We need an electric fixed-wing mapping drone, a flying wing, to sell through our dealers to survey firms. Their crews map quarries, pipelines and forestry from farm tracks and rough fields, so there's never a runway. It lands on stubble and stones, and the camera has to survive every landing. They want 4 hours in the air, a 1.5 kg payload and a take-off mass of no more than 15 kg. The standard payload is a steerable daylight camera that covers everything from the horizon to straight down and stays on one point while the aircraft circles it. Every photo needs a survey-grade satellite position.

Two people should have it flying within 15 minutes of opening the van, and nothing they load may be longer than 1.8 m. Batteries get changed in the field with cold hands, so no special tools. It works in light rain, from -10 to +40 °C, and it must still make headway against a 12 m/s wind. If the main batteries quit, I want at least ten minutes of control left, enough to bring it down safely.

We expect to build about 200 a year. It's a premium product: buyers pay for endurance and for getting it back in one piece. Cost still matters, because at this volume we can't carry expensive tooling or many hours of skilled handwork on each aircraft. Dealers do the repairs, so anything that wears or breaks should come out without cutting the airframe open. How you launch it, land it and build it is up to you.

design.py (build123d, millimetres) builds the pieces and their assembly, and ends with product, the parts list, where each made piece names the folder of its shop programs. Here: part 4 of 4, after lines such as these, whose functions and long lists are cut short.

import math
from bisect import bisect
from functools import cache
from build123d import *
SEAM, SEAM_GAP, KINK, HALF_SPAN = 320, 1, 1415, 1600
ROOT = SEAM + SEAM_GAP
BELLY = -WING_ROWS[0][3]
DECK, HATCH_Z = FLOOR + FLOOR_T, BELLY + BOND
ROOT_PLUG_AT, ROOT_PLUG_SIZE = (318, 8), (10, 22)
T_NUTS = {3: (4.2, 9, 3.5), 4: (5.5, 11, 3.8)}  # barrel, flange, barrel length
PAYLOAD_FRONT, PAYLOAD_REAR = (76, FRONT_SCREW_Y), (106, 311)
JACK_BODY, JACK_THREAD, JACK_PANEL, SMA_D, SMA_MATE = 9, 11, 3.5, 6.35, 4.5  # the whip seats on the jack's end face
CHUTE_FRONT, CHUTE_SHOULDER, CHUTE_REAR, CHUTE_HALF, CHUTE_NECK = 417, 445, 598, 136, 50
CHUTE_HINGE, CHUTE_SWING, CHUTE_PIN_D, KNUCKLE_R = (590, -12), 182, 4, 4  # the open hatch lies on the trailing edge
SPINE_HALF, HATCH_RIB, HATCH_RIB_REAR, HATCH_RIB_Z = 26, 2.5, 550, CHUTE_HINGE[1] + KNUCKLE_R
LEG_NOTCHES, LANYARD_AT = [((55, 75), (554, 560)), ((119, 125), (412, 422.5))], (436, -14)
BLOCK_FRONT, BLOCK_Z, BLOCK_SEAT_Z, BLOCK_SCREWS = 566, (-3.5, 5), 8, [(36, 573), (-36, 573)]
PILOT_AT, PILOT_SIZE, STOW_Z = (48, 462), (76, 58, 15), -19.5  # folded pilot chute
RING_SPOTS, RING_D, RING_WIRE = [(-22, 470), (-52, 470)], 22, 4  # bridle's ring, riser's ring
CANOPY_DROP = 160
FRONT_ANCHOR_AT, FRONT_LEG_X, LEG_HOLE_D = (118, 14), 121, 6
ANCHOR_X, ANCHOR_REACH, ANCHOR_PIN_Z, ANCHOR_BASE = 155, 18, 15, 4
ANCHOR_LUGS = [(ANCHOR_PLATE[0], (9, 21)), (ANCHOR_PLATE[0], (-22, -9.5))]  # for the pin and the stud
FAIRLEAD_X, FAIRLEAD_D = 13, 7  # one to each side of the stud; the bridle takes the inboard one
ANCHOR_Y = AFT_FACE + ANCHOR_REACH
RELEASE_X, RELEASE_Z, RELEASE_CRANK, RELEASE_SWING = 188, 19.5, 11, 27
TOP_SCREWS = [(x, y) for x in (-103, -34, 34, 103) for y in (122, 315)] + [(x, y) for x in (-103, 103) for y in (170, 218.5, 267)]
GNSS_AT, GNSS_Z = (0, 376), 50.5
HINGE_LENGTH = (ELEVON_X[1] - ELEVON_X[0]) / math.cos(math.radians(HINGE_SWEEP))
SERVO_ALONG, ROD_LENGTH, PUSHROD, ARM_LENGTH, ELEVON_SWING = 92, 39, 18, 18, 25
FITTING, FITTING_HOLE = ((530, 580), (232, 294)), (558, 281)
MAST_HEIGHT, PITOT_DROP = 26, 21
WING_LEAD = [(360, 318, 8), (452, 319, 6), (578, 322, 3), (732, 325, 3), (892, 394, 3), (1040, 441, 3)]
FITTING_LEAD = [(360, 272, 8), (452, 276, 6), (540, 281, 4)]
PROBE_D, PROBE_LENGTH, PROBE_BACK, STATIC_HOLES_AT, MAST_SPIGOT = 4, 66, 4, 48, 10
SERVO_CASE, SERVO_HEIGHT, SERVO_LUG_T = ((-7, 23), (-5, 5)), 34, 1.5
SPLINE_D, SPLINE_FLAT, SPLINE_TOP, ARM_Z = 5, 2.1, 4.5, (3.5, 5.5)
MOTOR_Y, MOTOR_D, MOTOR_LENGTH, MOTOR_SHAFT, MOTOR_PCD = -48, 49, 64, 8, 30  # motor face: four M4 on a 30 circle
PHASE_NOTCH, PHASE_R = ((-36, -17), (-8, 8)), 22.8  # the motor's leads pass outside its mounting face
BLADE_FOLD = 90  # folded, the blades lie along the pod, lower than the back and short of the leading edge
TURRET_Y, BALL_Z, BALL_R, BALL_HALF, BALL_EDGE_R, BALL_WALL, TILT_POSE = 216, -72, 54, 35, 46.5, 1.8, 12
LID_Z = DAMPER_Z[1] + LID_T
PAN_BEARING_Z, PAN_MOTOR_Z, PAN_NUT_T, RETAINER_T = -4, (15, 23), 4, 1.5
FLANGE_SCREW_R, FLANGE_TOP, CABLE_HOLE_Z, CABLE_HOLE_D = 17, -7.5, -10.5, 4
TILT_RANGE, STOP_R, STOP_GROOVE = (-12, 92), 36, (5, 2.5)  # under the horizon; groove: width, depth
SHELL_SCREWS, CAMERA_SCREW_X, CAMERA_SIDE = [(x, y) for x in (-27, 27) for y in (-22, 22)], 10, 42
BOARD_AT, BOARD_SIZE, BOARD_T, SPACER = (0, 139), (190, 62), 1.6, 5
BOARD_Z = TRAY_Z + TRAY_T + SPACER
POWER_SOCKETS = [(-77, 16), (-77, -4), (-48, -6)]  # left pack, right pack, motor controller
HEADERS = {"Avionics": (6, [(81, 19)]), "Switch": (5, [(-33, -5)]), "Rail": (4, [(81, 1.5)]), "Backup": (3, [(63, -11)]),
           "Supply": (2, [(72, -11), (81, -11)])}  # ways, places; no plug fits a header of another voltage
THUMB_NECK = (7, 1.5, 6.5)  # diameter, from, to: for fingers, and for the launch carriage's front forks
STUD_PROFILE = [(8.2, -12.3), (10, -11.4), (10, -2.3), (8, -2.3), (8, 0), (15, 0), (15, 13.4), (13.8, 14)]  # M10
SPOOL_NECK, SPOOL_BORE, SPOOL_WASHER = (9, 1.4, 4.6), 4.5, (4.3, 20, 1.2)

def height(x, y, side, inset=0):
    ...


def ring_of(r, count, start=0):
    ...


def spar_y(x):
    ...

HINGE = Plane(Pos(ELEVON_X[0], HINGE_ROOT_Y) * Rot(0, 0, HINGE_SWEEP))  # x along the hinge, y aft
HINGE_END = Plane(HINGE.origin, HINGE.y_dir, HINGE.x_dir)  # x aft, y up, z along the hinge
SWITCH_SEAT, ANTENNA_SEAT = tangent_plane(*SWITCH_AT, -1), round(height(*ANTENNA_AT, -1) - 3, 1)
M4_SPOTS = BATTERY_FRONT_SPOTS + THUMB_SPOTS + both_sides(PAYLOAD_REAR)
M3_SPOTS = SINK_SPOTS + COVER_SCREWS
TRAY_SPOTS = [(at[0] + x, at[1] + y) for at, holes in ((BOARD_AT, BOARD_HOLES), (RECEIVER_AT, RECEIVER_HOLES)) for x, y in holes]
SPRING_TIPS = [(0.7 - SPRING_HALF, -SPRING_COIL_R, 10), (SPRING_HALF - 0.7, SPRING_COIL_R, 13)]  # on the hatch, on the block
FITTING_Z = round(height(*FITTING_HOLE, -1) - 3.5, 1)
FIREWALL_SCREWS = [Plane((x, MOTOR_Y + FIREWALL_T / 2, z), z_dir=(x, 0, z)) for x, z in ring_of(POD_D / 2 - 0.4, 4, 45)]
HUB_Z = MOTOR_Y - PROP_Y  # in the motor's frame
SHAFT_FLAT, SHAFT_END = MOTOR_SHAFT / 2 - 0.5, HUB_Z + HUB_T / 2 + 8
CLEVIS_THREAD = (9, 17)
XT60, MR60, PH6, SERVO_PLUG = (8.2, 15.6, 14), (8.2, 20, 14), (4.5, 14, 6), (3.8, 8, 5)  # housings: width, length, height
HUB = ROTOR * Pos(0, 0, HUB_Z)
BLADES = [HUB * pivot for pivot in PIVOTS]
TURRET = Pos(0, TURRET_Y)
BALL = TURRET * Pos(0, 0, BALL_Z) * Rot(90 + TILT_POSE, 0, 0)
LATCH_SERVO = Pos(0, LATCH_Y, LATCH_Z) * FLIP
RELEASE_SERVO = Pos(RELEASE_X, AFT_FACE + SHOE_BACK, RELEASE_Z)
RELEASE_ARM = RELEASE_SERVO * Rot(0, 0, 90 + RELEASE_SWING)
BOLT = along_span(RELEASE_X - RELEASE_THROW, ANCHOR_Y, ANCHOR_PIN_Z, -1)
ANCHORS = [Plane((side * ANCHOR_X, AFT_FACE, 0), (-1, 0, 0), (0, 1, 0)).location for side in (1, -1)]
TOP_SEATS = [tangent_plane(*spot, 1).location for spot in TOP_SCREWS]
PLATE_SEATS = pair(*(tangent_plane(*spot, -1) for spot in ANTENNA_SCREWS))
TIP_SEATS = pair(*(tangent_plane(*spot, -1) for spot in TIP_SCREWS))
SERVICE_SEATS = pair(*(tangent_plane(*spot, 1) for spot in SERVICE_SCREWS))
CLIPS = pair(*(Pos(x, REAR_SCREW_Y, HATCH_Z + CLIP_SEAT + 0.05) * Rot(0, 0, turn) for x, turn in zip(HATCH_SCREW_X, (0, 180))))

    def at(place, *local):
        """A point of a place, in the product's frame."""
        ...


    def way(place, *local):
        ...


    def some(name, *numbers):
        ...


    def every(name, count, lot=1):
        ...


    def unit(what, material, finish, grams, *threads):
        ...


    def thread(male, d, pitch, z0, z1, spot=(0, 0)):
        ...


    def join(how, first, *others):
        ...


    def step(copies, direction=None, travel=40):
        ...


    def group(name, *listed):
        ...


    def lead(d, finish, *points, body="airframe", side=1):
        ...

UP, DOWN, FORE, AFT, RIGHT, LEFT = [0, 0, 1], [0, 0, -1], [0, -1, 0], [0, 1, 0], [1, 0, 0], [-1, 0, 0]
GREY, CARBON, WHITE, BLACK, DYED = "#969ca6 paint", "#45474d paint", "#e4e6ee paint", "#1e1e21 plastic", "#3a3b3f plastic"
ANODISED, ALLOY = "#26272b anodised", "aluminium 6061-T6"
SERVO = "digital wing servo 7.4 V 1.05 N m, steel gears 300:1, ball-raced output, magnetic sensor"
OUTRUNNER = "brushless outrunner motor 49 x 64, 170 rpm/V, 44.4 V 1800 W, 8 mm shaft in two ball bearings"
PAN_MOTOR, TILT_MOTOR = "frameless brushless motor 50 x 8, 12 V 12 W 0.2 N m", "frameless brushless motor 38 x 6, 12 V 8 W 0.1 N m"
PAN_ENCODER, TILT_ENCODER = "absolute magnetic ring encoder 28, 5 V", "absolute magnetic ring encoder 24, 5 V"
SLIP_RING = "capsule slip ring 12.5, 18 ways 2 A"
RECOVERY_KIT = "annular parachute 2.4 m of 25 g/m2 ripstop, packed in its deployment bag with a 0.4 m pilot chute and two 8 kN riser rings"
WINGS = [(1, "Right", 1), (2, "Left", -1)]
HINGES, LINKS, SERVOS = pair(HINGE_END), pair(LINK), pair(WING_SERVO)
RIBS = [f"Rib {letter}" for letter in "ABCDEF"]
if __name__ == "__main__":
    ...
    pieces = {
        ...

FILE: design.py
        "Hatch nut": unit("flanged drive-in T-nut M4, stainless, with locking patch", "stainless steel 304", "stainless steel", 1, thread(False, 4, 0.7, 1, -T_NUTS[4][2])),
        **{name: unit("flanged drive-in T-nut M3, stainless, with locking patch", "stainless steel 304", "stainless steel", 0.6, thread(False, 3, 0.5, 1, -T_NUTS[3][2]))
           for name in ("Frame nut", "Tray nut", "Controller nut")},
        "Pan nut": unit("thin shaft lock nut M18x1", "stainless steel 304", "stainless steel", 10, thread(False, 18, 1, 0, PAN_NUT_T)),
        "Spacer": unit("nylon spacer 3.2 x 6 x 5", "PA6", "white plastic", 0.1),
        "Firewall bush": unit("nylon grommet strip for an 8 mm edge", "PA6", "white plastic", 0.3),
        "Lead bush": unit("nylon cable bush for a 7 mm hole", "PA6", "white plastic", 0.1),
        "Hatch pin": unit("ground stainless pin 4 x 100", "stainless steel 304", "stainless steel", 9.9),
        "Hatch spring": {**unit("stainless torsion spring, wire 1.2, 7.2 outside, 19.5 coils", "stainless spring steel 301", "stainless steel", 3.5), "flexible": True},
        "Clevis": unit("steel clevis M2.5, 2 mm pin", "stainless steel 304", "stainless steel", 2, thread(False, 2.5, 0.45, *CLEVIS_THREAD[::-1])),
        "Damper": unit("rubber vibration mount 10 x 8, M3 stud and socket", "rubber EPDM", "black rubber", 2,
                       thread(True, 3, 0.5, 0, -5), thread(False, 3, 0.5, 8, 3)),
        "Spar socket": unit("roll-wrapped carbon tube 27 x 25", "carbon fibre", BLACK, 82),
        "Joiner": unit("ground carbon tube 24.9 x 22", "carbon fibre", BLACK, 111),
        **{name: unit("pultruded carbon strip 6 x 2", "carbon fibre", BLACK, 21) for name in ("Upper spar cap", "Lower spar cap")},
        "Blade": unit("carbon folding propeller blade 16 x 12, 8 mm root", "carbon fibre", CARBON, 14),
        "Motor stator": unit(OUTRUNNER, "steel", "blackened steel", 270, *(thread(False, 4, 0.7, 0, 7.5, spot) for spot in ring_of(MOTOR_PCD / 2, 4, 45))),
        "Motor rotor": unit(OUTRUNNER, "steel", "brass", 170, thread(True, MOTOR_SHAFT, 1.25, HUB_Z + 4, SHAFT_END)),
        "Motor controller": unit("brushless motor controller 12S 44.4 V 60 A with brake, 40 A limit and opto-coupled input", "aluminium", ANODISED, 85),
        "Battery": unit("lithium-ion battery pack 6S7P 21700, 22.2 V 35 Ah, with protection board, thermistors and warming foil", "PVC", "#2c5aa0 plastic", 3100),
        "Servo case": unit(SERVO, "aluminium", "#a3262a paint", 26),
        "Servo output": unit(SERVO, "steel", "steel", 2, thread(False, 2, 0.4, SPLINE_TOP, -1)),
        "Servo arm": unit("aluminium servo arm 18 mm, 25 teeth", "aluminium", "aluminium", 1),
        "Autopilot": unit("autopilot 5 V 2.5 W with gyros, accelerometers, barometer, compass and servo rail", "ABS", "#d9701e plastic", 70),
        "Survey receiver": unit("dual-band GNSS survey receiver 5 V 1.5 W with event input", "FR4", "green", 25),
        "Satellite antenna": unit("dual-band GNSS patch antenna 50 mm, adhesive base", "ASA", "white plastic", 60),
        "Backup unit": unit("locator beacon with protected LiFePO4 backup cell 6.6 V 1.1 Ah and thermistor", "ABS", DYED, 75),
        "Radio": unit("telemetry and video radio 12 V 6 W", "aluminium", "aluminium", 45),
        "Antenna jack": unit("SMA right-angle bulkhead jack", "brass", "brass", 5, thread(True, SMA_D, 0.7, 0, JACK_THREAD)),
        "Whip antenna": unit("SMA whip antenna", "ABS", BLACK, 10, thread(False, SMA_D, 0.7, 0, SMA_MATE)),
        "Arming switch": unit("sealed two-pole latching push switch M12, 60 V 0.5 A", "aluminium", BLACK, 8, thread(True, 12, 1, 0, -14)),
        "Power socket": unit("XT60 board connector 60 A", "PA6", "#e0b320 plastic", 4),
        "Power plug": unit("XT60 plug 60 A", "PA6", "#e0b320 plastic", 6),
        "Pack socket": unit("XT60 cable connector 60 A", "PA6", "#e0b320 plastic", 4),
        "Pack plug": unit("XT60 anti-spark plug 60 A", "PA6", "#e0b320 plastic", 6),
        **{f"{kind} {half}": unit(f"JST XH {word}, {ways} ways 3 A", "PA6", "white plastic", 0.5)
           for kind, (ways, _) in HEADERS.items() for half, word in (("socket", "header"), ("plug", "plug"))},
        **{f"{kind} {half}": unit(f"{series} {half}, {rating}", "PA6", finish, grams) for half in ("socket", "plug")
           for kind, series, rating, finish, grams in (("Phase", "MR60", "3 ways 60 A", "#e0b320 plastic", 5), ("Unit", "JST PH", "6 ways 2 A", "white plastic", 0.4),
                                                       ("Elevon", "keyed latching", "3 ways 3 A", BLACK, 0.2))},
        "Root socket": unit("keyed blind-mate wing socket, 8 ways 5 A, insert floating 0.5 mm", "PA6", "#2f7a45 plastic", 4),
        "Root plug": unit("keyed wing plug, 8 ways 5 A", "PA6", "#2f7a45 plastic", 4),
        # 4.5 m2 at a drag coefficient of 2.2 sinks at 5.2 m/s; the bay holds it at 0.28 g/cm3, a loose hand pack
        "Parachute": unit(RECOVERY_KIT, "fabric", "orange fabric", 300),
        "Pilot chute": unit(RECOVERY_KIT, "fabric", "white fabric", 15),
        "Bridle ring": unit(RECOVERY_KIT, "stainless steel 316", "stainless steel", 7),
        "Pitot tube": unit("pitot-static tube 4 x 66", "aluminium", "aluminium", 2),
        "Airspeed sensor": unit("differential and static pressure sensor 5 V 0.02 W", "PBT-GF30", DYED, 4),
        "Lamp": unit("sealed LED strobe lamp 7.4 V 0.5 W", "PC", "clear", 4),
        "Pan stator": unit(PAN_MOTOR, "steel", "copper", 52), "Pan rotor": unit(PAN_MOTOR, "steel", "steel", 30),
        "Tilt stator": unit(TILT_MOTOR, "steel", "copper", 26), "Tilt rotor": unit(TILT_MOTOR, "steel", "steel", 14),
        "Pan encoder head": unit(PAN_ENCODER, "FR4", "green", 4), "Pan encoder ring": unit(PAN_ENCODER, "steel", "blackened steel", 5),
        "Tilt encoder head": unit(TILT_ENCODER, "FR4", "green", 3), "Tilt encoder ring": unit(TILT_ENCODER, "steel", "blackened steel", 5),
        "Slip ring body": unit(SLIP_RING, "ABS", BLACK, 8), "Slip ring rotor": unit(SLIP_RING, "ABS", BLACK, 2),
        "Gimbal driver": unit("two-axis brushless gimbal driver 12 V 2 A", "FR4", "green", 8),
        "Camera": unit("HD zoom block camera 12 V 3 W with inertial sensor", "aluminium", BLACK, 130,
                       *({"male": False, "d": 3, "pitch": 0.5, "from": [x, -CAMERA_SIDE / 2, 0], "to": [x, 5 - CAMERA_SIDE / 2, 0]}
                         for x in (-CAMERA_SCREW_X, CAMERA_SCREW_X))),
        "Window": unit("coated optical window 47 x 2", "glass", "clear", 9),
    }

    pieces["Anchor"]["threads"] = [{"male": False, "d": 10, "pitch": 1.5, **{end: [0, y, ANCHOR_REACH] for end, y in zip(("from", "to"), ANCHOR_LUGS[1][1])}}]
    pieces["Launch stud"]["threads"] = [thread(True, 10, 1.5, STUD_PROFILE[2][1], STUD_PROFILE[0][1])]

    bodies = {
        "airframe": [],
        "propeller": ["Motor rotor-1", "Hub-1", "Hub set screw-1", "Spinner-1", *every("Blade screw", 3), *every("Blade nut", 3)],
        **{f"blade {k}": [f"Blade-{k}"] for k in (1, 2, 3)},
        "fork": ["Pan shaft-1", *every("Pan bearing inner", 2), "Rotor sleeve-1", "Pan rotor-1", "Pan nut-1", "Pan encoder ring-1",
                 "Slip ring rotor-1", "Fork disc-1", *every("Flange screw", 4), *every("Fork arm", 2), *every("Arm screw", 4),
                 *every("Cheek", 2), *every("Cheek screw", 4), *every("Tilt bearing outer", 2), "Tilt stator-1", "Tilt encoder head-1",
                 *every("Arm dowel", 4), *every("Stop pin", 2)],
        "ball": ["Cradle-1", "Motor trunnion-1", "Encoder trunnion-1", *every("Tilt bearing inner", 2), "Tilt rotor-1", "Tilt encoder ring-1",
                 *every("Cradle set screw", 2), "Camera-1", *every("Camera screw", 2), "Ball front-1", "Ball rear-1",
                 *every("Shell insert", 4), *every("Shell screw", 4), "Window-1", "Counterweight-1", "Unit socket-3", "Unit plug-3"],
        "latch": ["Latch-1", "Latch horn-1", *every("Latch screw", 2), "Servo output-4", "Output screw-4"],
        "hatch": ["Parachute hatch-1"],
        "canopy": ["Parachute-1", "Pilot chute-1", *every("Bridle ring", 2)],
        "release crank": ["Servo output-3", "Servo arm-3", "Output screw-3", "Crank pin-1", "Crank nut-1"],
        "release bolt": ["Release bolt-1"],
    }

    walls = ["Front bulkhead-1", "Main bulkhead-1", "Rear bulkhead-1"]
    centre_strips = [f"{Side} centre nose strip-1" for _, Side, _ in WINGS]
    board_sockets, board_plugs = ([copy for kind, (_, spots) in HEADERS.items() for copy in every(f"{kind} {half}", len(spots))]
                                  for half in ("socket", "plug"))
    joins = [
        *join("glue", "Belly frame-1", *walls, *every("Longeron", 2), *every("Joint rib", 2), "Belly skin-1"),
        *join("press", "Belly frame-1", *every("Hatch nut", len(M4_SPOTS)), *every("Frame nut", len(M3_SPOTS))),
        *join("press", "Avionics tray-1", *every("Tray nut", len(TRAY_SPOTS)), *every("Controller nut", 2)),
        *join("glue", "Belly skin-1", "Back skin-1", "Rear bulkhead-1", "Parachute bay-1", "Nose pod-1",
              "Right antenna ledge-1", "Left antenna ledge-1", *every("Joint rib", 2)),
        *join("glue", "Back skin-1", *walls, *every("Longeron", 2), *every("Joint rib", 2), "Hatch ledge-1", "Antenna seat-1",
              "Parachute bay-1", "Nose pod-1"),
        *join("glue", "Front bulkhead-1", "Nose pod-1"), *join("glue", "Rear bulkhead-1", *every("Mount shoe", 2)),
        *(item for skin_copy in ("Belly skin-1", "Back skin-1") for item in join("glue", skin_copy, *centre_strips)),
        *join("glue", "Belly skin-1", "Switch fairing-1"), *join("glue", "Top hatch-1", "Hatch gasket-1"),
        *join("glue", "Back skin-1", *every("Service boss", 8)), *([f"Service insert-{k}", f"Service boss-{k}", "press"] for k in range(1, 9)),
        *([f"Shoe insert-{k}", f"Mount shoe-{k}", "press"] for k in (1, 2)),
        *join("glue", "Hinge block-1", "Hatch pin-1"), *join("glue", "Turret well-1", "Snubber-1"), *join("glue", "Ball rear-1", "Counterweight-1"),
        *join("press", "Hatch ledge-1", *every("Ledge insert", len(TOP_SCREWS))), *join("glue", "Antenna seat-1", "Satellite antenna-1"),
        *join("glue", "Avionics tray-1", *every("Foam pad", 2)), *join("glue", "Foam pad-1", "Autopilot-1"), *join("glue", "Foam pad-2", "Backup unit-1"),
        *join("solder", "Power board-1", *every("Power socket", 3), *board_sockets),
        *([plug, socket, "press"] for plug, socket in zip(board_plugs, board_sockets)),
        *([socket, case, "glue"] for socket, case in zip(  # each on its unit's own tails
            ("Phase socket-1", *every("Unit socket", 3), *every("Elevon socket", 2)),
            ("Motor controller-1", "Gimbal driver-1", "Radio-1", "Camera-1", *every("Servo case", 2)))),
        *([f"{kind} plug-{k}", f"{kind} socket-{k}", "press"] for kind, count in (("Power", 3), ("Pack", 2), ("Phase", 1), ("Unit", 3), ("Elevon", 2))
          for k in range(1, count + 1)),  # held by their spring contacts
        *join("press", "Hinge block-1", *every("Block insert", 2)),
        *join("press", "Anchor-2", "Bridle pin-1"),
        *join("glue", "Firewall-1", "Firewall bush-1"), *join("glue", "Damper plate-1", *every("Lead bush", 2)),
        *join("glue", "Pitot plate-1", "Right lower skin-1", "Pitot mast-1"), *join("glue", "Pitot mast-1", "Pitot tube-1"),
        *join("glue", "Lamp plate-1", "Left lower skin-1", "Lamp-1"), *join("glue", "Root rib-1", "Airspeed sensor-1"),
        *join("glue", "Payload plate-1", "Turret well-1"), *join("press", "Turret well-1", *every("Well insert", 4)),
        *join("glue", "Pan housing-1", "Pan stator-1"),
        *join("press", "Pan shaft-1", *every("Pan bearing inner", 2)), *join("glue", "Pan shaft-1", "Pan rotor-1", "Slip ring rotor-1"),
        *join("glue", "Pan nut-1", "Pan encoder ring-1"), *join("glue", "Damper plate-1", "Pan encoder head-1", "Gimbal driver-1"),
        *join("glue", "Fork arm-1", "Tilt stator-1"), *join("glue", "Fork arm-2", "Tilt encoder head-1"),
        *join("glue", "Motor trunnion-1", "Tilt rotor-1"), *join("glue", "Encoder trunnion-1", "Tilt encoder ring-1"),
        *join("press", "Motor trunnion-1", "Tilt bearing inner-1"), *join("press", "Encoder trunnion-1", "Tilt bearing inner-2"),
        *join("press", "Ball front-1", *every("Shell insert", 4)), *join("glue", "Ball front-1", "Window-1"),
        # removable thread locker on screws that turn or shake
        *join("glue", "Motor stator-1", *every("Motor screw", 4)), *join("glue", "Firewall-1", *every("Firewall screw", 4)),
        *join("glue", "Hub-1", "Hub set screw-1"), *join("glue", "Cradle-1", *every("Cradle set screw", 2)),
        *join("glue", "Pan shaft-1", *every("Flange screw", 4)), *join("glue", "Pan housing-1", *every("Housing screw", 4), *every("Retainer screw", 3)),
        *join("glue", "Crank pin-1", "Crank nut-1"), *([f"Output screw-{k}", f"Servo output-{k}", "glue"] for k in (1, 2, 3, 4)),
        *(item for k in (1, 2) for item in (*join("glue", f"Fork arm-{k}", *every("Arm screw", 2, k)), [f"Launch stud-{k}", f"Anchor-{k}", "glue"])),
    ]

    def hinge(name, on, moves, point, axis, **more):
        return {"name": name, "type": "hinge", "on": on, "moves": moves, "at": point, "axis": axis, **more}

    def drive(joint, fixed, moving, rated, peak, speed):
        return {"joint": joint, "by": [fixed, moving], "rated": rated, "peak": peak, "speed": speed, "brake": False}

    def servo_drive(joint, k):
        return drive(joint, f"Servo case-{k}", f"Servo output-{k}", 0.4, 1.05, 400)

    joints = [
        hinge("propeller", "airframe", "propeller", at(HUB), FORE),
        *(hinge(f"fold {k}", "propeller", f"blade {k}", at(blade), way(blade, 0, 1, 0), range=[0, BLADE_FOLD], holds_by="load", posed=True)
          for k, blade in enumerate(BLADES, 1)),  # free: spinning opens the blades and the airstream folds them
        hinge("pan", "airframe", "fork", at(TURRET), UP),
        # from over the horizon to just past straight down
        hinge("tilt", "fork", "ball", at(BALL), RIGHT, range=[end - TILT_POSE for end in TILT_RANGE]),
        hinge("latch", "airframe", "latch", at(LATCH_SERVO), UP, range=[0, 90]),
        hinge("hatch", "airframe", "hatch", at(Pos(0, *CHUTE_HINGE)), RIGHT, range=[0, CHUTE_SWING], after={"latch": 90},
              holds_by=["Latch-1", "Parachute hatch-1"]),
        {"name": "canopy", "type": "slide", "on": "airframe", "moves": "canopy", "at": at(Pos(0, (CHUTE_FRONT + BLOCK_FRONT) / 2)), "axis": DOWN,
         "range": [0, CANOPY_DROP], "comes_out": True, "after": {"latch": 90, "hatch": CHUTE_SWING}, "holds_by": "load"},
        hinge("release", "airframe", "release crank", at(RELEASE_SERVO), DOWN, range=[0, 2 * RELEASE_SWING]),
        # the bolt runs greased
        {"name": "release bolt", "type": "slide", "on": "airframe", "moves": "release bolt", "at": at(BOLT, 0, 0, 15), "axis": RIGHT},
    ]
    loops = [{"between": ["release bolt", "release crank"], "type": "slot", "along": AFT, "at": at(RELEASE_ARM, RELEASE_CRANK, 0, -1), "axis": UP}]
    drives = [drive("propeller", "Motor stator-1", "Motor rotor-1", 1.5, 2.2, 42000), drive("pan", "Pan stator-1", "Pan rotor-1", 0.1, 0.2, 120),
              drive("tilt", "Tilt stator-1", "Tilt rotor-1", 0.05, 0.1, 120), servo_drive("latch", 4), servo_drive("release", 3)]

    wing_steps = []
    for k, Side, side in WINGS:
        name, out, inward, pin = Side.lower(), [side, 0, 0], [-side, 0, 0], way(HINGES[k - 1])
        axis, back = [side * v for v in pin], [-v for v in pin]
        skins, ribs = [f"{Side} upper skin-1", f"{Side} lower skin-1"], [f"{rib}-{k}" for rib in RIBS]
        frame, caps = f"{Side} elevon frame-1", [f"Upper spar cap-{k}", f"Lower spar cap-{k}"]
        tails = [f"Inner tail rib-{k}", f"Outer tail rib-{k}"]
        strips = [f"{Side} {length} nose strip-1" for length in ("inner", "middle", "outer")]
        box, foam, straps = f"{Side} joiner box-1", f"{Side} wing foam-1", every("Battery strap", 2, k)
        bodies |= {f"{name} elevon": [f"{Side} elevon-1", *every("Hinge pin", 2, k), *every("Keeper screw", 2, k)],
                   f"{name} servo": [f"Servo output-{k}", f"Servo arm-{k}", f"Output screw-{k}"],
                   f"{name} rod": [f"Pushrod-{k}", *every("Clevis", 2, k), *every("Clevis pin", 2, k)]}
        joints += [hinge(f"{name} elevon", "airframe", f"{name} elevon", at(HINGES[k - 1], 0, 0, HINGE_LENGTH / 2), axis, range=[-ELEVON_SWING, ELEVON_SWING]),
                   hinge(f"{name} servo", "airframe", f"{name} servo", at(SERVOS[k - 1]), axis),
                   hinge(f"{name} rod", f"{name} elevon", f"{name} rod", at(LINKS[k - 1]), axis)]
        loops.append({"between": [f"{name} rod", f"{name} servo"], "at": at(LINKS[k - 1], -ROD_LENGTH, 0, 0), "axis": axis})
        drives.append(servo_drive(f"{name} elevon", k))
        for skin_copy, cap in zip(skins, caps):
            joins += join("glue", skin_copy, cap, f"Root rib-{k}", *ribs, *tails, frame, *strips, box, foam)
        # at the trailing edge a wedge of filled adhesive, 12 mm wide or more, joins the skins
        joins += [[*skins, "glue"], *join("glue", f"Spar web-{k}", *caps, f"Root rib-{k}", *ribs), [foam, f"Spar web-{k}", "overmould"],
                  *join("glue", box, f"Joiner-{k}", f"Spar web-{k}", *caps, *ribs[1:3]),
                  *join("glue", f"Joiner-{k}", f"Root rib-{k}", *ribs[:2]), *join("glue", f"Root rib-{k}", f"Incidence pin-{k}", f"Root plug-{k}"),
                  *join("glue", f"Pushrod-{k}", *every("Clevis", 2, k)),  # thread-locked once the elevon is centred
                  *([pin_copy, clevis, "press"] for pin_copy, clevis in zip(every("Clevis pin", 2, k), every("Clevis", 2, k))),  # clipped
                  *join("glue", f"Joint rib-{k}", *walls, "Spar socket-1", f"Lock block-{k}", f"Root socket-{k}", f"{Side} fin socket-1"),
                  *join("glue", f"Longeron-{k}", *walls, "Spar socket-1", "Avionics tray-1"),
                  *join("glue", f"Battery-{k}", f"Pack socket-{k}"), *join("tie", f"Battery-{k}", *straps), *join("tie", f"{Side} battery tray-1", *straps),
                  *join("glue", skins[0], f"{Side} rod fairing-1"), *join("glue", f"{Side} fin socket-1", "Belly skin-1", "Back skin-1"),
                  *join("press", f"{Side} antenna ledge-1", *every("Plate insert", 4, k)),
                  *join("press", f"Fin-{k}", f"Fin insert-{k}"), *join("press", f"Fork arm-{k}", *every("Arm dowel", 2, k), f"Stop pin-{k}"),
                  *join("glue", f"Fork arm-{k}", f"Tilt bearing outer-{k}")]  # retaining compound, which sets with the axle in line
        rod_way = way(LINKS[k - 1], 1, 0, 0)
        fittings = [step("Pitot plate-1", DOWN), step("Pitot mast-1", DOWN), step("Pitot tube-1", FORE)] if side > 0 else \
            [step("Lamp plate-1", DOWN), step("Lamp-1", DOWN)]
        wing_steps += [
            group(f"{name} servo unit", step([f"Servo case-{k}", f"Servo output-{k}"]), step(f"Servo arm-{k}", pin), step(f"Output screw-{k}", pin),
                  step(f"Elevon socket-{k}", back), step(f"Elevon plug-{k}", back),
                  step(f"{Side} servo cover-1", DOWN), step(every("Servo screw", 3, k), UP)),
            group(f"{name} link", step(f"Clevis-{2 * k - 1}"), step(f"Pushrod-{k}", rod_way), step(f"Clevis-{2 * k}", rod_way)),
            group(f"{name} panel", step(f"Spar web-{k}"), step(ribs, UP, 80), step(caps[0], UP), step(caps[1], DOWN), step(f"Root rib-{k}", back),
                  step(f"Incidence pin-{k}", out), {"put": [foam], "in_place": "poured"}, step(box, UP, 60), step(f"Joiner-{k}", inward, 420),
                  {"put": [f"Root plug-{k}"], "path": [[side * 14, 0, 0], [0, 0, 70]]}, *([step("Airspeed sensor-1", inward)] if side > 0 else []),
                  step(skins[1], DOWN, 80), step(frame, UP), step(tails, UP), *(step(strip, UP, 60) for strip in strips), step(skins[0], UP, 80),
                  step(f"{Side} tip-1", pin), *(step(screw, way(seat)) for screw, seat in zip(every("Tip screw", 2, k), TIP_SEATS[2 * k - 2:])),
                  *fittings, step(f"@{name} servo unit", DOWN), step(every("Bay screw", 4, k), DOWN),
                  {"put": [f"{Side} elevon-1"], "path": [[0, 1.3, 0], [round(0.6 * v, 3) for v in rod_way], [0, 0, 30]]},
                  *({"put": [pin_copy], "path": [[round(16 * v, 3) for v in slide], [0, 0, 30]]}
                    for pin_copy, slide in zip(every("Hinge pin", 2, k), (pin, back))), step(every("Keeper screw", 2, k), UP),
                  step(f"@{name} link", UP), step(every("Clevis pin", 2, k), pin, 15), step(f"{Side} rod fairing-1", UP)),
            step(f"@{name} panel", out, 280), step(f"Wing lock screw-{k}", UP, 60)]

    SIGHT, BEHIND, UNDER_CAMERA = way(BALL), way(BALL, 0, 0, -1), way(BALL, 0, -1, 0)
    order = [
        step("Belly frame-1"), step(every("Hatch nut", len(M4_SPOTS)) + every("Frame nut", len(M3_SPOTS)), UP),
        group("tray", step("Avionics tray-1"), step(every("Tray nut", len(TRAY_SPOTS)), DOWN), step(every("Controller nut", 2), UP),
              step("Longeron-1", RIGHT), step("Longeron-2", LEFT),
              *(item for k, _, side in WINGS for item in (
                  step(f"Front anchor-{k}", [-side, 0, 0]), step(f"Front anchor bolt-{k}", [-side, 0, 0]),
                  step(f"Front anchor washer-{k}", [side, 0, 0]), step(f"Anchor nut-{8 + k}", [side, 0, 0])))),
        step("@tray", UP), step("Main bulkhead-1", UP, 90),
        step("Front bulkhead-1", FORE),
        group("latch servo", step("Servo mount-2"), step(["Servo case-4", "Servo output-4"], FORE), step(every("Servo screw", 3, 4), FORE),
              step("Latch horn-1", DOWN), step("Output screw-4", DOWN)),
        group("release servo", step("Servo mount-1"), step(["Servo case-3", "Servo output-3"], AFT), step(every("Servo screw", 3, 3), AFT)),
        group("crank", step("Servo arm-3"), step("Crank pin-1", UP), step("Crank nut-1", DOWN)),
        group("rear wall", step("Rear bulkhead-1"), step(every("Anchor", 2), AFT), step(every("Anchor bolt", 8), AFT),
              step(every("Anchor washer", 8), FORE), step(every("Anchor nut", 8), FORE), step("Bridle pin-1", RIGHT),
              step("Mount shoe-1", AFT), step("Mount shoe-2", FORE), step("Shoe insert-1", UP), step("Shoe insert-2", DOWN),
              step("Release bolt-1", RIGHT, 50)),
        step("@rear wall", AFT),
        *(item for k, Side, side in WINGS for item in (
            group(f"joint rib {k}", step(f"Joint rib-{k}"), step([f"Lock block-{k}", f"Root socket-{k}", f"{Side} fin socket-1"], [-side, 0, 0])),
            step(f"@joint rib {k}", [side, 0, 0]))),
        step("Spar socket-1", RIGHT, 660), step("Belly skin-1", DOWN, 60), step(every("Launch stud", 2), DOWN),
        step("Parachute bay-1", UP, 80), step(centre_strips, UP, 80), step("Switch fairing-1", DOWN),
        *(item for k, Side, _ in WINGS for item in (
            group(f"antenna ledge {k}", step(f"{Side} antenna ledge-1"),
                  *(step(insert, way(seat)) for insert, seat in zip(every("Plate insert", 4, k), PLATE_SEATS[4 * k - 4:]))),
            {"put": [f"@antenna ledge {k}"], "path": [[0, 0, 10], [0, 10, 0], [0, 0, 50]]})),
        step("Arming switch-1", way(SWITCH_SEAT)), step("Switch nut-1", way(SWITCH_SEAT, 0, 0, -1), 18),
        step(every("Spacer", len(TRAY_SPOTS)) + every("Foam pad", 2), UP, 70),
        group("back", step("Hatch ledge-1"), *(step(f"Ledge insert-{k}", way(seat)) for k, seat in enumerate(TOP_SEATS, 1)), step("Back skin-1", UP, 80),
              step(every("Service boss", 8), DOWN), *(step(f"Service insert-{k}", way(seat)) for k, seat in enumerate(SERVICE_SEATS, 1))),
        step("@back", UP, 80), step("Antenna seat-1", UP), step("Satellite antenna-1", UP), step("Nose pod-1", FORE, 110),
        # from here on the shell is shut: all else goes in, and comes out, through its hatches
        group("board", step("Power board-1"), step(every("Power socket", 3) + board_sockets, UP)),
        {"put": ["@board"], "path": [[0, 0, 12], [0, 22, 0], [0, 0, 60]]},
        {"put": ["Autopilot-1"], "path": [[0, 0, 8], [0, -14, 0], [0, 0, 60]]},
        {"put": ["Survey receiver-1"], "path": [[0, 0, 12], [-10, 0, 0], [0, 0, 60]]},
        {"put": ["Backup unit-1"], "path": [[0, 0, 12], [20, 0, 0], [0, 0, 60]]},
        step(every("Board screw", len(TRAY_SPOTS)), UP, 70), {"put": board_plugs, "path": [[0, 0, 8], [0, 8, 0], [0, 0, 60]]},
        step("@release servo", UP, 70), step("Mount screw-1", UP), step("@crank", UP), step("Output screw-3", UP),
        step("@latch servo", DOWN, 70), step("Mount screw-2", DOWN),
        step(["Right service cover-1", "Left service cover-1"], UP), *(step(f"Service screw-{k}", way(seat)) for k, seat in enumerate(SERVICE_SEATS, 1)),
        group("motor", step(["Motor stator-1", "Motor rotor-1"]), step("Firewall-1", AFT), step([*every("Motor screw", 4), "Firewall bush-1"], AFT)),
        step("@motor", FORE, 80), *(step(f"Firewall screw-{k}", way(seat)) for k, seat in enumerate(FIREWALL_SCREWS, 1)),
        step("Motor controller-1", DOWN), step(every("Controller screw", 2), DOWN),
        step("Phase socket-1", DOWN), {"put": ["Phase plug-1"], "path": [[0, -10, 0], [0, 0, -40]]},
        group("radio", step("Heat sink-1"), step("Radio-1", UP), step(every("Radio screw", 2), UP),
              step("Unit socket-2", UP), step("Unit plug-2", UP)),
        step("@radio", DOWN), step(every("Sink screw", 4), DOWN),
        group("hatch", step("Hinge block-1"), step(every("Block insert", 2), UP), step("Hatch spring-1", DOWN), step("Parachute hatch-1", DOWN),
              step("Hatch pin-1", RIGHT, 110)),
        step(bodies["canopy"], DOWN, 80), step("@hatch", DOWN), step(every("Block screw", 2), UP),
        step("Latch cover-1", DOWN), step(every("Cover screw", 4), DOWN), step("Latch-1", DOWN), step(every("Latch screw", 2), DOWN),
        *(item for k, Side, _ in WINGS for item in (
            group(f"antenna {k}", step(f"{Side} antenna plate-1"), step(f"Antenna jack-{k}", UP), step(f"Antenna nut-{k}", DOWN),
                  step(f"Whip antenna-{k}", DOWN)),
            step(f"@antenna {k}", DOWN), *(step(screw, way(seat)) for screw, seat in zip(every("Plate screw", 4, k), PLATE_SEATS[4 * k - 4:])),
            group(f"fin {k}", step(f"Fin-{k}"), step(f"Fin insert-{k}", UP)), step(f"@fin {k}", DOWN), step(f"Fin screw-{k}", UP))),

        group("fork", step("Fork disc-1"), step(every("Fork arm", 2), DOWN), step(every("Arm dowel", 4), UP), step(every("Arm screw", 4), UP)),
        # each trunnion is pressed into its bearing on a hollow anvil under the inner ring; the pair then slides into arm and cradle
        group("motor axle", step(["Tilt bearing outer-1", "Tilt bearing inner-1"]), step("Motor trunnion-1", RIGHT)),
        group("encoder axle", step(["Tilt bearing outer-2", "Tilt bearing inner-2"]), step("Encoder trunnion-1", LEFT)),
        group("camera", step("Cradle-1"), step("Camera-1", SIGHT, 60), step(every("Camera screw", 2), UNDER_CAMERA), step("Unit socket-3", BEHIND)),
        group("ball front", step("Ball front-1"), step(every("Shell insert", 4), BEHIND), step("Window-1", SIGHT)),
        group("ball rear", step("Ball rear-1"), step("Counterweight-1", SIGHT, 60)),
        group("pan unit", step("Pan housing-1"), step(["Pan bearing outer-1", "Pan bearing inner-1"], UP, 50),
              step(["Pan bearing outer-2", "Pan bearing inner-2"], UP, 50), step("Bearing retainer-1", UP), step(every("Retainer screw", 3), UP),
              step("Pan shaft-1", DOWN, 50), step("Rotor sleeve-1", UP), step(["Pan stator-1", "Pan rotor-1"], UP), step("Pan nut-1", UP),
              step("Pan encoder ring-1", UP)),
        group("damper plate", step("Damper plate-1"), step("Pan encoder head-1", DOWN), step(["Gimbal driver-1", *every("Lead bush", 2)], UP),
              step("Unit socket-1", AFT), step("Unit plug-1", AFT)),
        # the slip ring's leads are drawn through the open shaft, and laid in the fork before the shells and cheeks close it
        group("payload", step("Turret well-1"), step([*every("Well insert", 4), "Snubber-1"], UP), step(every("Damper", 4), UP),
              step("@damper plate", UP), step(every("Damper screw", 4), UP), step("@pan unit", DOWN, 80), step(every("Housing screw", 4), UP),
              step(["Slip ring body-1", "Slip ring rotor-1"], UP), step(every("Slip ring screw", 3), UP),
              step("@fork", DOWN), step(every("Flange screw", 4), DOWN), step("@camera", DOWN, 70),
              step("@motor axle", RIGHT), step("@encoder axle", LEFT), step([*every("Cradle set screw", 2), "Unit plug-3"], BEHIND),
              step(["Tilt stator-1", "Tilt rotor-1"], RIGHT), step(["Tilt encoder head-1", "Tilt encoder ring-1"], LEFT),
              step("@ball front", SIGHT, 70), {"put": ["@ball rear"], "path": [[0, 24, 0], [0, 0, -13], [0, 70, 0]]},
              step(every("Shell screw", 4), BEHIND), step("Stop pin-1", RIGHT), step("Stop pin-2", LEFT),
              *({"put": [f"Cheek-{k}"], "path": [[0, 0, -13], [side * 50, 0, 0]]} for k, _, side in WINGS),
              step(every("Cheek screw", 4), UP, 60), step("Payload plate-1", UP, 80)),
        step("@payload", DOWN, 90), step(some("Thumb screw", 5, 6) + every("Payload screw", 2), DOWN),

        *(item for k, Side, side in WINGS for item in (
            group(f"battery {k}", step(f"{Side} battery tray-1"), step(f"Battery-{k}", UP), step(f"Pack socket-{k}", AFT),
                  step(f"Pack plug-{k}", [-side, 0, 0]), {"put": every("Battery strap", 2, k), "in_place": "threaded"},
                  step(every("Thumb screw", 2, k), DOWN),
                  *({"put": [clip], "path": [way(place, 7, 0, 0), [0, 0, 20]]} for clip, place in zip(every("Screw clip", 2, k), CLIPS[2 * k - 2:]))),
            {"put": [f"@battery {k}"], "path": [[0, 0, -13.4], [0, 26, 0], [0, 0, -70]]})),
        step(every("Hatch screw", 4), DOWN),
        step(every("Power plug", 3), UP, 60), group("lid", step("Top hatch-1"), step("Hatch gasket-1", DOWN)),
        step("@lid", UP), *(step(f"Top screw-{k}", way(seat)) for k, seat in enumerate(TOP_SEATS, 1)),
        *wing_steps,
        group("propeller", step("Hub-1"), *(item for k, blade in enumerate(BLADES, 1) for item in (
            step(f"Blade-{k}", way(blade, 1, 0, 0)), step(f"Blade screw-{k}", way(blade, 0, -1, 0), 20), step(f"Blade nut-{k}", way(blade, 0, 1, 0), 10)))),
        step("@propeller", FORE), step("Hub set screw-1", way(HUB, 0, -1, 0)), step("Spinner-1", FORE),
    ]

    # Rails: the two packs in series give 44.4 V through a shunt to the bus of the power board, where four fused branches part.
    # Motor: 60 A fuse, isolating transistors, controller (40 A limit, 10 AWG, XT60), three phases through the phase plug.
    # Converters, each behind its own 2 A fuse and ahead of the motor's: 5 V 3 A (autopilot, receiver, air data sensor),
    # 7.4 V 3 A (servo rail of the autopilot, lamp) and 12 V 3 A (gimbal driver, camera, radio).
    # Backup: the 7.4 V rail keeps the 6.6 V cell at 7.1 V. If the packs fail, the cell feeds that rail through a diode, and a second
    # regulator makes the 5 V from it. A step-up converter makes 11.5 V from it for the radio's header alone, which a diode parts from
    # the turret's. So autopilot, elevons, latch, release and radio work on for 23 minutes, at 2.9 A from the cell.
    # The turret's plug would fit the radio's header too, so the radio's lead is yellow.
    # A diode before the 7.4 V converter keeps the cell from feeding the bus backward.
    # The autopilot gives no throttle until it feels the launch.
    # Elevon servos, air data sensor and lamp: autopilot, through the root plugs. Latch and release servos: plugs on the autopilot.
    # Pan motor and encoder: gimbal driver. Tilt motor, tilt encoder and camera: gimbal driver, through the slip ring.
    # Pack, controller, motor and backup leads are single cores; the others are sheathed cables that hold supply, return and signals.
    RED, DARK, SIGNAL, COAX = "red rubber", "black rubber", "#c9781f plastic", "#8a6a48 plastic"

    def pack_lead(z):
        """From the pack's plug to the longeron, with the slack that lowers the pack out of its bay."""
        return [(188.5, 271, 28 + z, LEFT), (149, 272, 28 + z, LEFT), (135, 256, 22 + z, [0, -1, -0.6]), (136, 208, z, FORE),
                (137, 173, 26 + z, [0, -1, 0.4]), (119, 155, 30 + z, LEFT)]

    def onto(cable, body, *points):
        """Carries a cable on to another body: places, each with its direction."""
        return {**cable, "through": cable["through"] + [[body, at(place), to] for place, to in points]}

    def in_conduit(points, aside=0):
        """Along each straight of a conduit, from just inside one end to just inside the other."""
        runs = [(Vector(a), Vector(b), (Vector(b) - Vector(a)).normalized()) for a, b in zip(points, points[1:])]
        return [(*(p + Vector(0, aside)), [round(v, 3) for v in to]) for a, b, to in runs for p in (a + to * 5, b - to * 5)]

    def on_belly(*points):
        return [(x, y, height(x, y, -1) - 1.5, to) for x, y, to in points]

    def into_xt60(k, d):
        """Over the top of a power plug and down into one of its poles."""
        x, y = POWER_SOCKETS[k]
        return x, BOARD_AT[1] + y + d, BOARD_Z + BOARD_T + XT60[2] + 12.5, DOWN

    def from_header(kind, k=0, d=0):
        x, y = HEADERS[kind][1][k]
        return x, BOARD_AT[1] + y + d, BOARD_Z + BOARD_T + 10.5, UP

    def turret_loop(x, z):
        """From the turret's plug, with the slack that lowers the payload out of its bay."""
        return [(x, TURRET_Y + 24.5, LID_Z + 3.5, AFT), (x - 16, 262, z, LEFT), (-40, 262, z, LEFT), (-50, 270, z, AFT), (-40, 278, z, RIGHT)]

    def fork_lead(side, x, y, z):
        return lead(1.6, DARK, (1, y, 6.5, DOWN), (1, y, -5, DOWN), (6.5, y, CABLE_HOLE_Z, RIGHT), (46, y, CABLE_HOLE_Z, RIGHT),
                    (52.5, y, -17, DOWN), (x + 5.3, y, z + 5.3, DOWN), (x, y, z, LEFT), body="fork", side=side)

    CORD, LEG_X, RING = "#a4aab3 fabric", ANCHOR_X - FAIRLEAD_X, Pos(*RING_SPOTS[0], STOW_Z + RING_WIRE / 2)
    cables = [
        *(lead(4, colour, *((-x, y, z, [-to[0], *to[1:]]) for x, y, z, to in pack_lead(d)), (-89, 155 + d, 47, RIGHT), into_xt60(0, d))
          for colour, d in ((RED, 3), (DARK, -3))),  # left pack
        *(lead(4, colour, *pack_lead(d), (50, 150 + d, 44, LEFT), (-35, 140 + d, 51, LEFT), (-63, 135 + d, 50, LEFT), into_xt60(1, d))
          for colour, d in ((RED, 3), (DARK, -3))),  # right pack
        *(lead(4, colour, (d - 76, 196.5, -10, FORE), (d - 76, 190, -10, FORE), (d - 76, 177, 3, UP), (d - 62, 170, 24, [1, -0.4, 0.3]),
               (-22 - d, 152, 34, [0.2, -1, 0.3]), (-35, 133 + d, 45, LEFT), into_xt60(2, d)) for colour, d in ((RED, 2.5), (DARK, -2.5))),  # motor controller
        *(lead(4.2, colour, (1.3 * d - 91, 171.5, -11, FORE), (-60, 140 + d, -10, RIGHT), (-28, 136 + d, -9.5, [1, -0.2, 0]), (d, 106, -9.5, FORE),
               (-8 + 0.7 * d, 15, -4 - 0.7 * d, FORE), (-PHASE_R, -28, -d, FORE), (-PHASE_R, MOTOR_Y - 3, -d, FORE))
          for colour, d in ((RED, -4.4), ("yellow rubber", 0), (DARK, 4.4))),  # motor phases
        lead(2.5, SIGNAL, from_header("Switch"), (-42, 118, 27, [-0.7, -1, 0]), (-58, 102, 24, FORE), (-40, 84, 25, RIGHT), (40, 86, 26, RIGHT),
             (198, 82, 14, RIGHT), (*SWITCH_SEAT.from_local_coords((0, 0, -18)), way(SWITCH_SEAT))),  # arming switch
        lead(2, SIGNAL, (-92, 267.5, -10, AFT), (-92, 280, -10, AFT), (-92, 290, 0, UP), (-77, 299, 12, RIGHT), (-31.5, 299, 12, RIGHT)),  # throttle
        lead(2, SIGNAL, *turret_loop(27, 42), (-12, 283, 36, RIGHT), (0, 285, 21.5, DOWN)),  # turret commands and shutter

        *(lead(2.5, colour, from_header(kind), (x, from_header(kind)[1] + 16, z, AFT), (x, 262, z, AFT), (port + 11, 285, z, LEFT), (port, 285, 21.5, DOWN))
          for colour, kind, x, z, port in ((RED, "Avionics", 72, 30, 24), (SIGNAL, "Rail", 66, 33, 12))),  # 5 V with the current and voltage signals; servo rail
        lead(2.5, RED, *turret_loop(35, 48), (40, 276, 46, RIGHT), (56, 250, 40, FORE), (58, 150, 28, FORE), (*from_header("Supply")[:3], DOWN)),  # turret supply
        lead(2.5, "yellow rubber", from_header("Supply", 1), (92, 138, 26, [0.7, 1, -0.1]), (100, 170, 22, AFT), (90, 280, 26, AFT), (62, 326, 29, AFT), (62, 350, 29, AFT),
             (30, 378, 20, LEFT), (-110, 382, 9, LEFT), (-135, 382, 9, LEFT), (-200, 372, 10, LEFT), (-212, 372, -1.5, DOWN)),  # radio supply
        lead(2, SIGNAL, (-24, 311, 21.5, UP), (-24, 320, 30, AFT), (-24, 350, 29, AFT), (-60, 380, 14, LEFT), (-110, 386, 12, LEFT),
             (-135, 386, 12, LEFT), (-200, 376, 10, LEFT), (-212, 376, -1.5, DOWN)),  # telemetry
        lead(2, DARK, *turret_loop(31, 45), (-20, 288, 43, AFT), (-48, 304, 36, [-1, 0.6, -0.2]), (-60, 324, 30, AFT), (-60, 348, 29, AFT), (-110, 390, 8, LEFT),
             (-135, 390, 8, LEFT), (-200, 380, 10, LEFT), (-212, 380, -1.5, DOWN)),  # video
        lead(2.5, COAX, (-238, 380, -11.5, UP), (-235, 392, -1, AFT), (-231, 412, -3, AFT), (-231, 480, -12, AFT)),  # left antenna
        lead(2.5, COAX, (-196, 381, -15, RIGHT), (-176, 383, -9, [1, 0, 0.5]), (-135, 386, 1, RIGHT), (0, 385, 1, RIGHT), (214, 386, 0, RIGHT),
             (232, 403, -5, AFT), (232, 416, -5, AFT), (231, 480, -12, AFT)),  # right antenna
        lead(2.5, COAX, (*GNSS_AT, GNSS_Z + 0.5, DOWN), (0, 362, 29, FORE), (0, 328, 30, FORE), (40, 300, 38, [1, -0.4, 0]), (80, 250, 28, FORE),
             (80, 236, 15.5, DOWN)),  # satellite antenna
        lead(2, SIGNAL, (76, 240.5, 12, AFT), (60, 282, 12, [-1, 0.6, 0]), (31.5, 288, 12, LEFT)),  # receiver
        *(lead(2, colour, (d - 64, 206.5, 14, FORE), (d - 58, 178, 17, [0.5, -1, 0.2]), (-30, 165 + d, 24, RIGHT), (36, 160 + d, 26, [1, -0.4, 0]),
               (54, 130 + d, 28, [1, -0.4, 0]), (*from_header("Backup", 0, 2 * d)[:3], DOWN)) for colour, d in ((RED, 1.2), (DARK, -1.2))),  # backup cell
        lead(2, SIGNAL, (12, 311, 21.5, UP), (22, 326, 28, AFT), (22, 345, 28, AFT), (14, 395, 14, AFT)),  # latch servo
        lead(2, SIGNAL, (24, 311, 21.5, UP), (27, 322, 31, AFT), (27, 345, 31, AFT), (70, 384, 30, [1, 0.2, -0.3]), (115, 388, 10, RIGHT), (214, 388, 6, RIGHT),
             (229, 403, 0, AFT), (229, 411, 0, AFT), (221, 421, 0, LEFT), (RELEASE_X + 22.5, 421, 0, LEFT)),  # release servo
        *(item for _, _, side in WINGS for item in (
            lead(3.5, SIGNAL, (31.5, 308, 12, RIGHT), (110, *ROOT_PLUG_AT, RIGHT), (SEAM - 9.5, *ROOT_PLUG_AT, RIGHT), side=side),  # wing lead
            lead(2.5, SIGNAL, (ROOT + 9.5, ROOT_PLUG_AT[0], 12, RIGHT), *in_conduit(WING_LEAD),
                 (*HINGE.from_local_coords((SERVO_ALONG - SERVO_HEIGHT - 8.5, -31, 3)), way(HINGE_END)), side=side))),  # elevon servo
        lead(2, DARK, (ROOT + 9.5, ROOT_PLUG_AT[0], 4, RIGHT), (355, 298, 7, FORE), (ROOT + 8.5, 280, 10, LEFT)),  # air data sensor
        *(lead(3, "clear", (ROOT + 8.5, 268 + 2 * d, 10, RIGHT), *in_conduit(FITTING_LEAD, d), (FITTING_HOLE[0], FITTING_HOLE[1] + d, -14, DOWN),
               (FITTING_HOLE[0], FITTING_HOLE[1] + d, FITTING_Z - PITOT_DROP + 8, DOWN),
               (FITTING_HOLE[0], FITTING_HOLE[1] - PROBE_BACK, FITTING_Z - PITOT_DROP + rise, [0, -1, -1]))
          for d, rise in ((1.6, 0), (-1.6, 1.5))),  # total and static pressure hoses
        lead(2, DARK, (ROOT + 9.5, ROOT_PLUG_AT[0], 4, RIGHT), (345, 295, 6, FORE), *in_conduit(FITTING_LEAD), (*FITTING_HOLE, -12, DOWN),
             (*FITTING_HOLE, FITTING_Z - 0.5, DOWN), side=-1),  # lamp
        lead(1.5, DARK, (17.5, TURRET_Y - 12, 41, LEFT), (6, TURRET_Y - 19, 42, [-1, -0.5, 0]), (0, TURRET_Y - 20.5, 36, DOWN),
             (0, TURRET_Y - 20.5, 24, DOWN)),  # pan motor
        lead(1.5, SIGNAL, (17.5, TURRET_Y + 12, 41, LEFT), (6, TURRET_Y + 16, 41.5, [-1, 0.3, 0]), (0, TURRET_Y + 18, 37, DOWN), (0, TURRET_Y + 18, 33.5, DOWN)),  # pan encoder
        lead(2, DARK, (22, TURRET_Y, 42.5, UP), (14, TURRET_Y, 50, LEFT), (9, TURRET_Y, 50, LEFT), (0, TURRET_Y, 38, DOWN)),  # slip ring
        fork_lead(1, 50.5, TURRET_Y, BALL_Z + 15), fork_lead(-1, 47.5, TURRET_Y + 0.9, BALL_Z + 15),  # tilt motor, tilt encoder
        onto(fork_lead(-1, 48, TURRET_Y - 0.9, BALL_Z), "ball", *((BALL * Pos(x, 0, z), way(BALL, *to)) for x, z, to in (
            (-28, 0, RIGHT), (-22.8, -6, DOWN), (-26, -40, DOWN), (-21.3, -45, RIGHT), (-16.5, -39.5, UP)))),  # camera
        # bridle, 5.8 kN braid, sleeved where it leaves the shell and taped to the belly; every leg enters the bay on its own side of the hatch
        *(onto(lead(2.5, CORD, (LEG_X, ANCHOR_Y, ANCHOR_PIN_Z - 3, DOWN), (LEG_X, ANCHOR_Y, BELLY + 3, DOWN),
                    *on_belly((140, 440, [-0.3, 1, 0]), (124, 476, [-0.55, 1, 0.05]), (80, 560, [-0.53, 1, 0.12]), (42, 632, [-0.53, 1, 0.13]),
                              (31, 639, LEFT), (30, 628, [0.8, -1, -0.13]), (54, 598, [0.6, -1, -0.13]), (68, 563, [0, -1, -0.1])),
                    (58, 557, -11, [-0.5, -0.3, 1]), side=side), "canopy", (RING * Pos(0, RING_D / 2), [0, -1, -1])) for _, _, side in WINGS),  # rear legs
        *(onto(lead(2.5, CORD, (FRONT_LEG_X, FRONT_ANCHOR_AT[0], FRONT_ANCHOR_AT[1] - SPOOL_NECK[0] / 2, DOWN), (FRONT_LEG_X, FRONT_ANCHOR_AT[0], BELLY + 4, DOWN),
                    *on_belly((FRONT_LEG_X, 126, AFT), (FRONT_LEG_X + 1, 412, AFT)), (FRONT_LEG_X + 1, 420.5, -19, UP),
                    (FRONT_LEG_X - 2, 426, -4, [-0.5, 1, 0.2]), side=side), "canopy", (RING * Pos(0, -RING_D / 2), [0, 1, -1])) for _, _, side in WINGS),  # front legs
        onto(lead(1.5, CORD, (0, *LANYARD_AT, RIGHT), body="hatch"), "canopy", (Pos(2, LANYARD_AT[0] + 60, HATCH_RIB_Z), [0, 1, 0.3])),  # lanyard, 0.2 m
    ]

    product = {
        "name": "SKAT 350M GEO survey flying wing",
        "yearly": 200,
        "pieces": pieces, "bodies": bodies, "joins": joins, "joints": joints, "loops": loops, "drives": drives,
        "stops": [*({"joint": f"fold {k}", "at": angle, "between": [f"Blade-{k}", "Hub-1"]} for k in (1, 2, 3) for angle in (0, BLADE_FOLD)),
                  *({"joint": "tilt", "at": end - TILT_POSE, "between": [shell, "Stop pin-1"]} for end, shell in zip(TILT_RANGE, ("Ball front-1", "Ball rear-1"))),
                  {"joint": "hatch", "at": CHUTE_SWING, "between": ["Parachute hatch-1", "Belly skin-1"]}],
        "springs": [{"copy": "Hatch spring-1", "from": ["airframe", at(Pos(0, *CHUTE_HINGE), *SPRING_TIPS[1])],
                     "to": ["hatch", at(Pos(0, *CHUTE_HINGE), *SPRING_TIPS[0])]}],
        "tools": [{"on": "Payload plate-1", "at": at(BALL), "payload_kg": 1.5}],
        # centre of gravity at y = 262, 5.1% of the mean chord ahead of the neutral point
        "balances": True, "stands": False,
        "cables": cables, "order": order,
        "show": [
            {"move": {"propeller": 1080, "right elevon": -22, "left elevon": -22, "tilt": 78}, "seconds": 1.2, "steady": True},
            {"move": {"propeller": 2160, "right elevon": 22, "left elevon": -22, "pan": 100, "tilt": 35}, "seconds": 1.2, "steady": True},
            {"move": {"propeller": 3600, "right elevon": -22, "left elevon": 22, "pan": -80}, "seconds": 1.6, "steady": True},
            {"move": {"propeller": 3960, "right elevon": 0, "left elevon": 0, "pan": 0, "tilt": 0}, "seconds": 1},
            {"move": {"fold 1": BLADE_FOLD, "fold 2": BLADE_FOLD, "fold 3": BLADE_FOLD, "latch": 90}, "seconds": 0.6},
            {"move": {"hatch": CHUTE_SWING}, "seconds": 0.5},
            {"move": {"canopy": CANOPY_DROP}, "seconds": 0.4},
            {"move": {"release": 2 * RELEASE_SWING}, "seconds": 0.4}],
        "spec": {"size": [2 * HALF_SPAN, 820, None], "grams": 15000, "volts": 44.4, "watts": 330, "run_hours": 4,
                 # 15 g of opening shock on either pair of anchors and of launch on the studs, whose moment the payload's thumb screws
                 # hold down; the lift of a panel at 5 g, less its weight; static thrust on the hub
                 "loads": [*({"on": f"Anchor-{k}", "newtons": 1200, "way": DOWN, "at": at(Pos(side * LEG_X, ANCHOR_Y, ANCHOR_PIN_Z))} for k, _, side in WINGS),
                           *({"on": f"Front anchor-{k}", "newtons": 1200, "way": DOWN, "at": at(Pos(side * FRONT_LEG_X, *FRONT_ANCHOR_AT))} for k, _, side in WINGS),
                           *({"on": f"Launch stud-{k}", "newtons": 1200, "way": FORE, "at": at(anchor, 0, BELLY - 5, ANCHOR_REACH)}
                             for k, anchor in enumerate(ANCHORS, 1)),
                           {"on": "Thumb screw-5", "newtons": 90, "way": DOWN, "at": at(Pos(*PAYLOAD_FRONT, HATCH_Z - THUMB_NECK[2]))},
                           {"on": "Spar web-1", "newtons": 190, "way": UP, "at": at(Pos(860, spar_y(860)))},
                           {"on": "Hub-1", "newtons": 70, "way": FORE, "at": at(HUB)}]},
    }
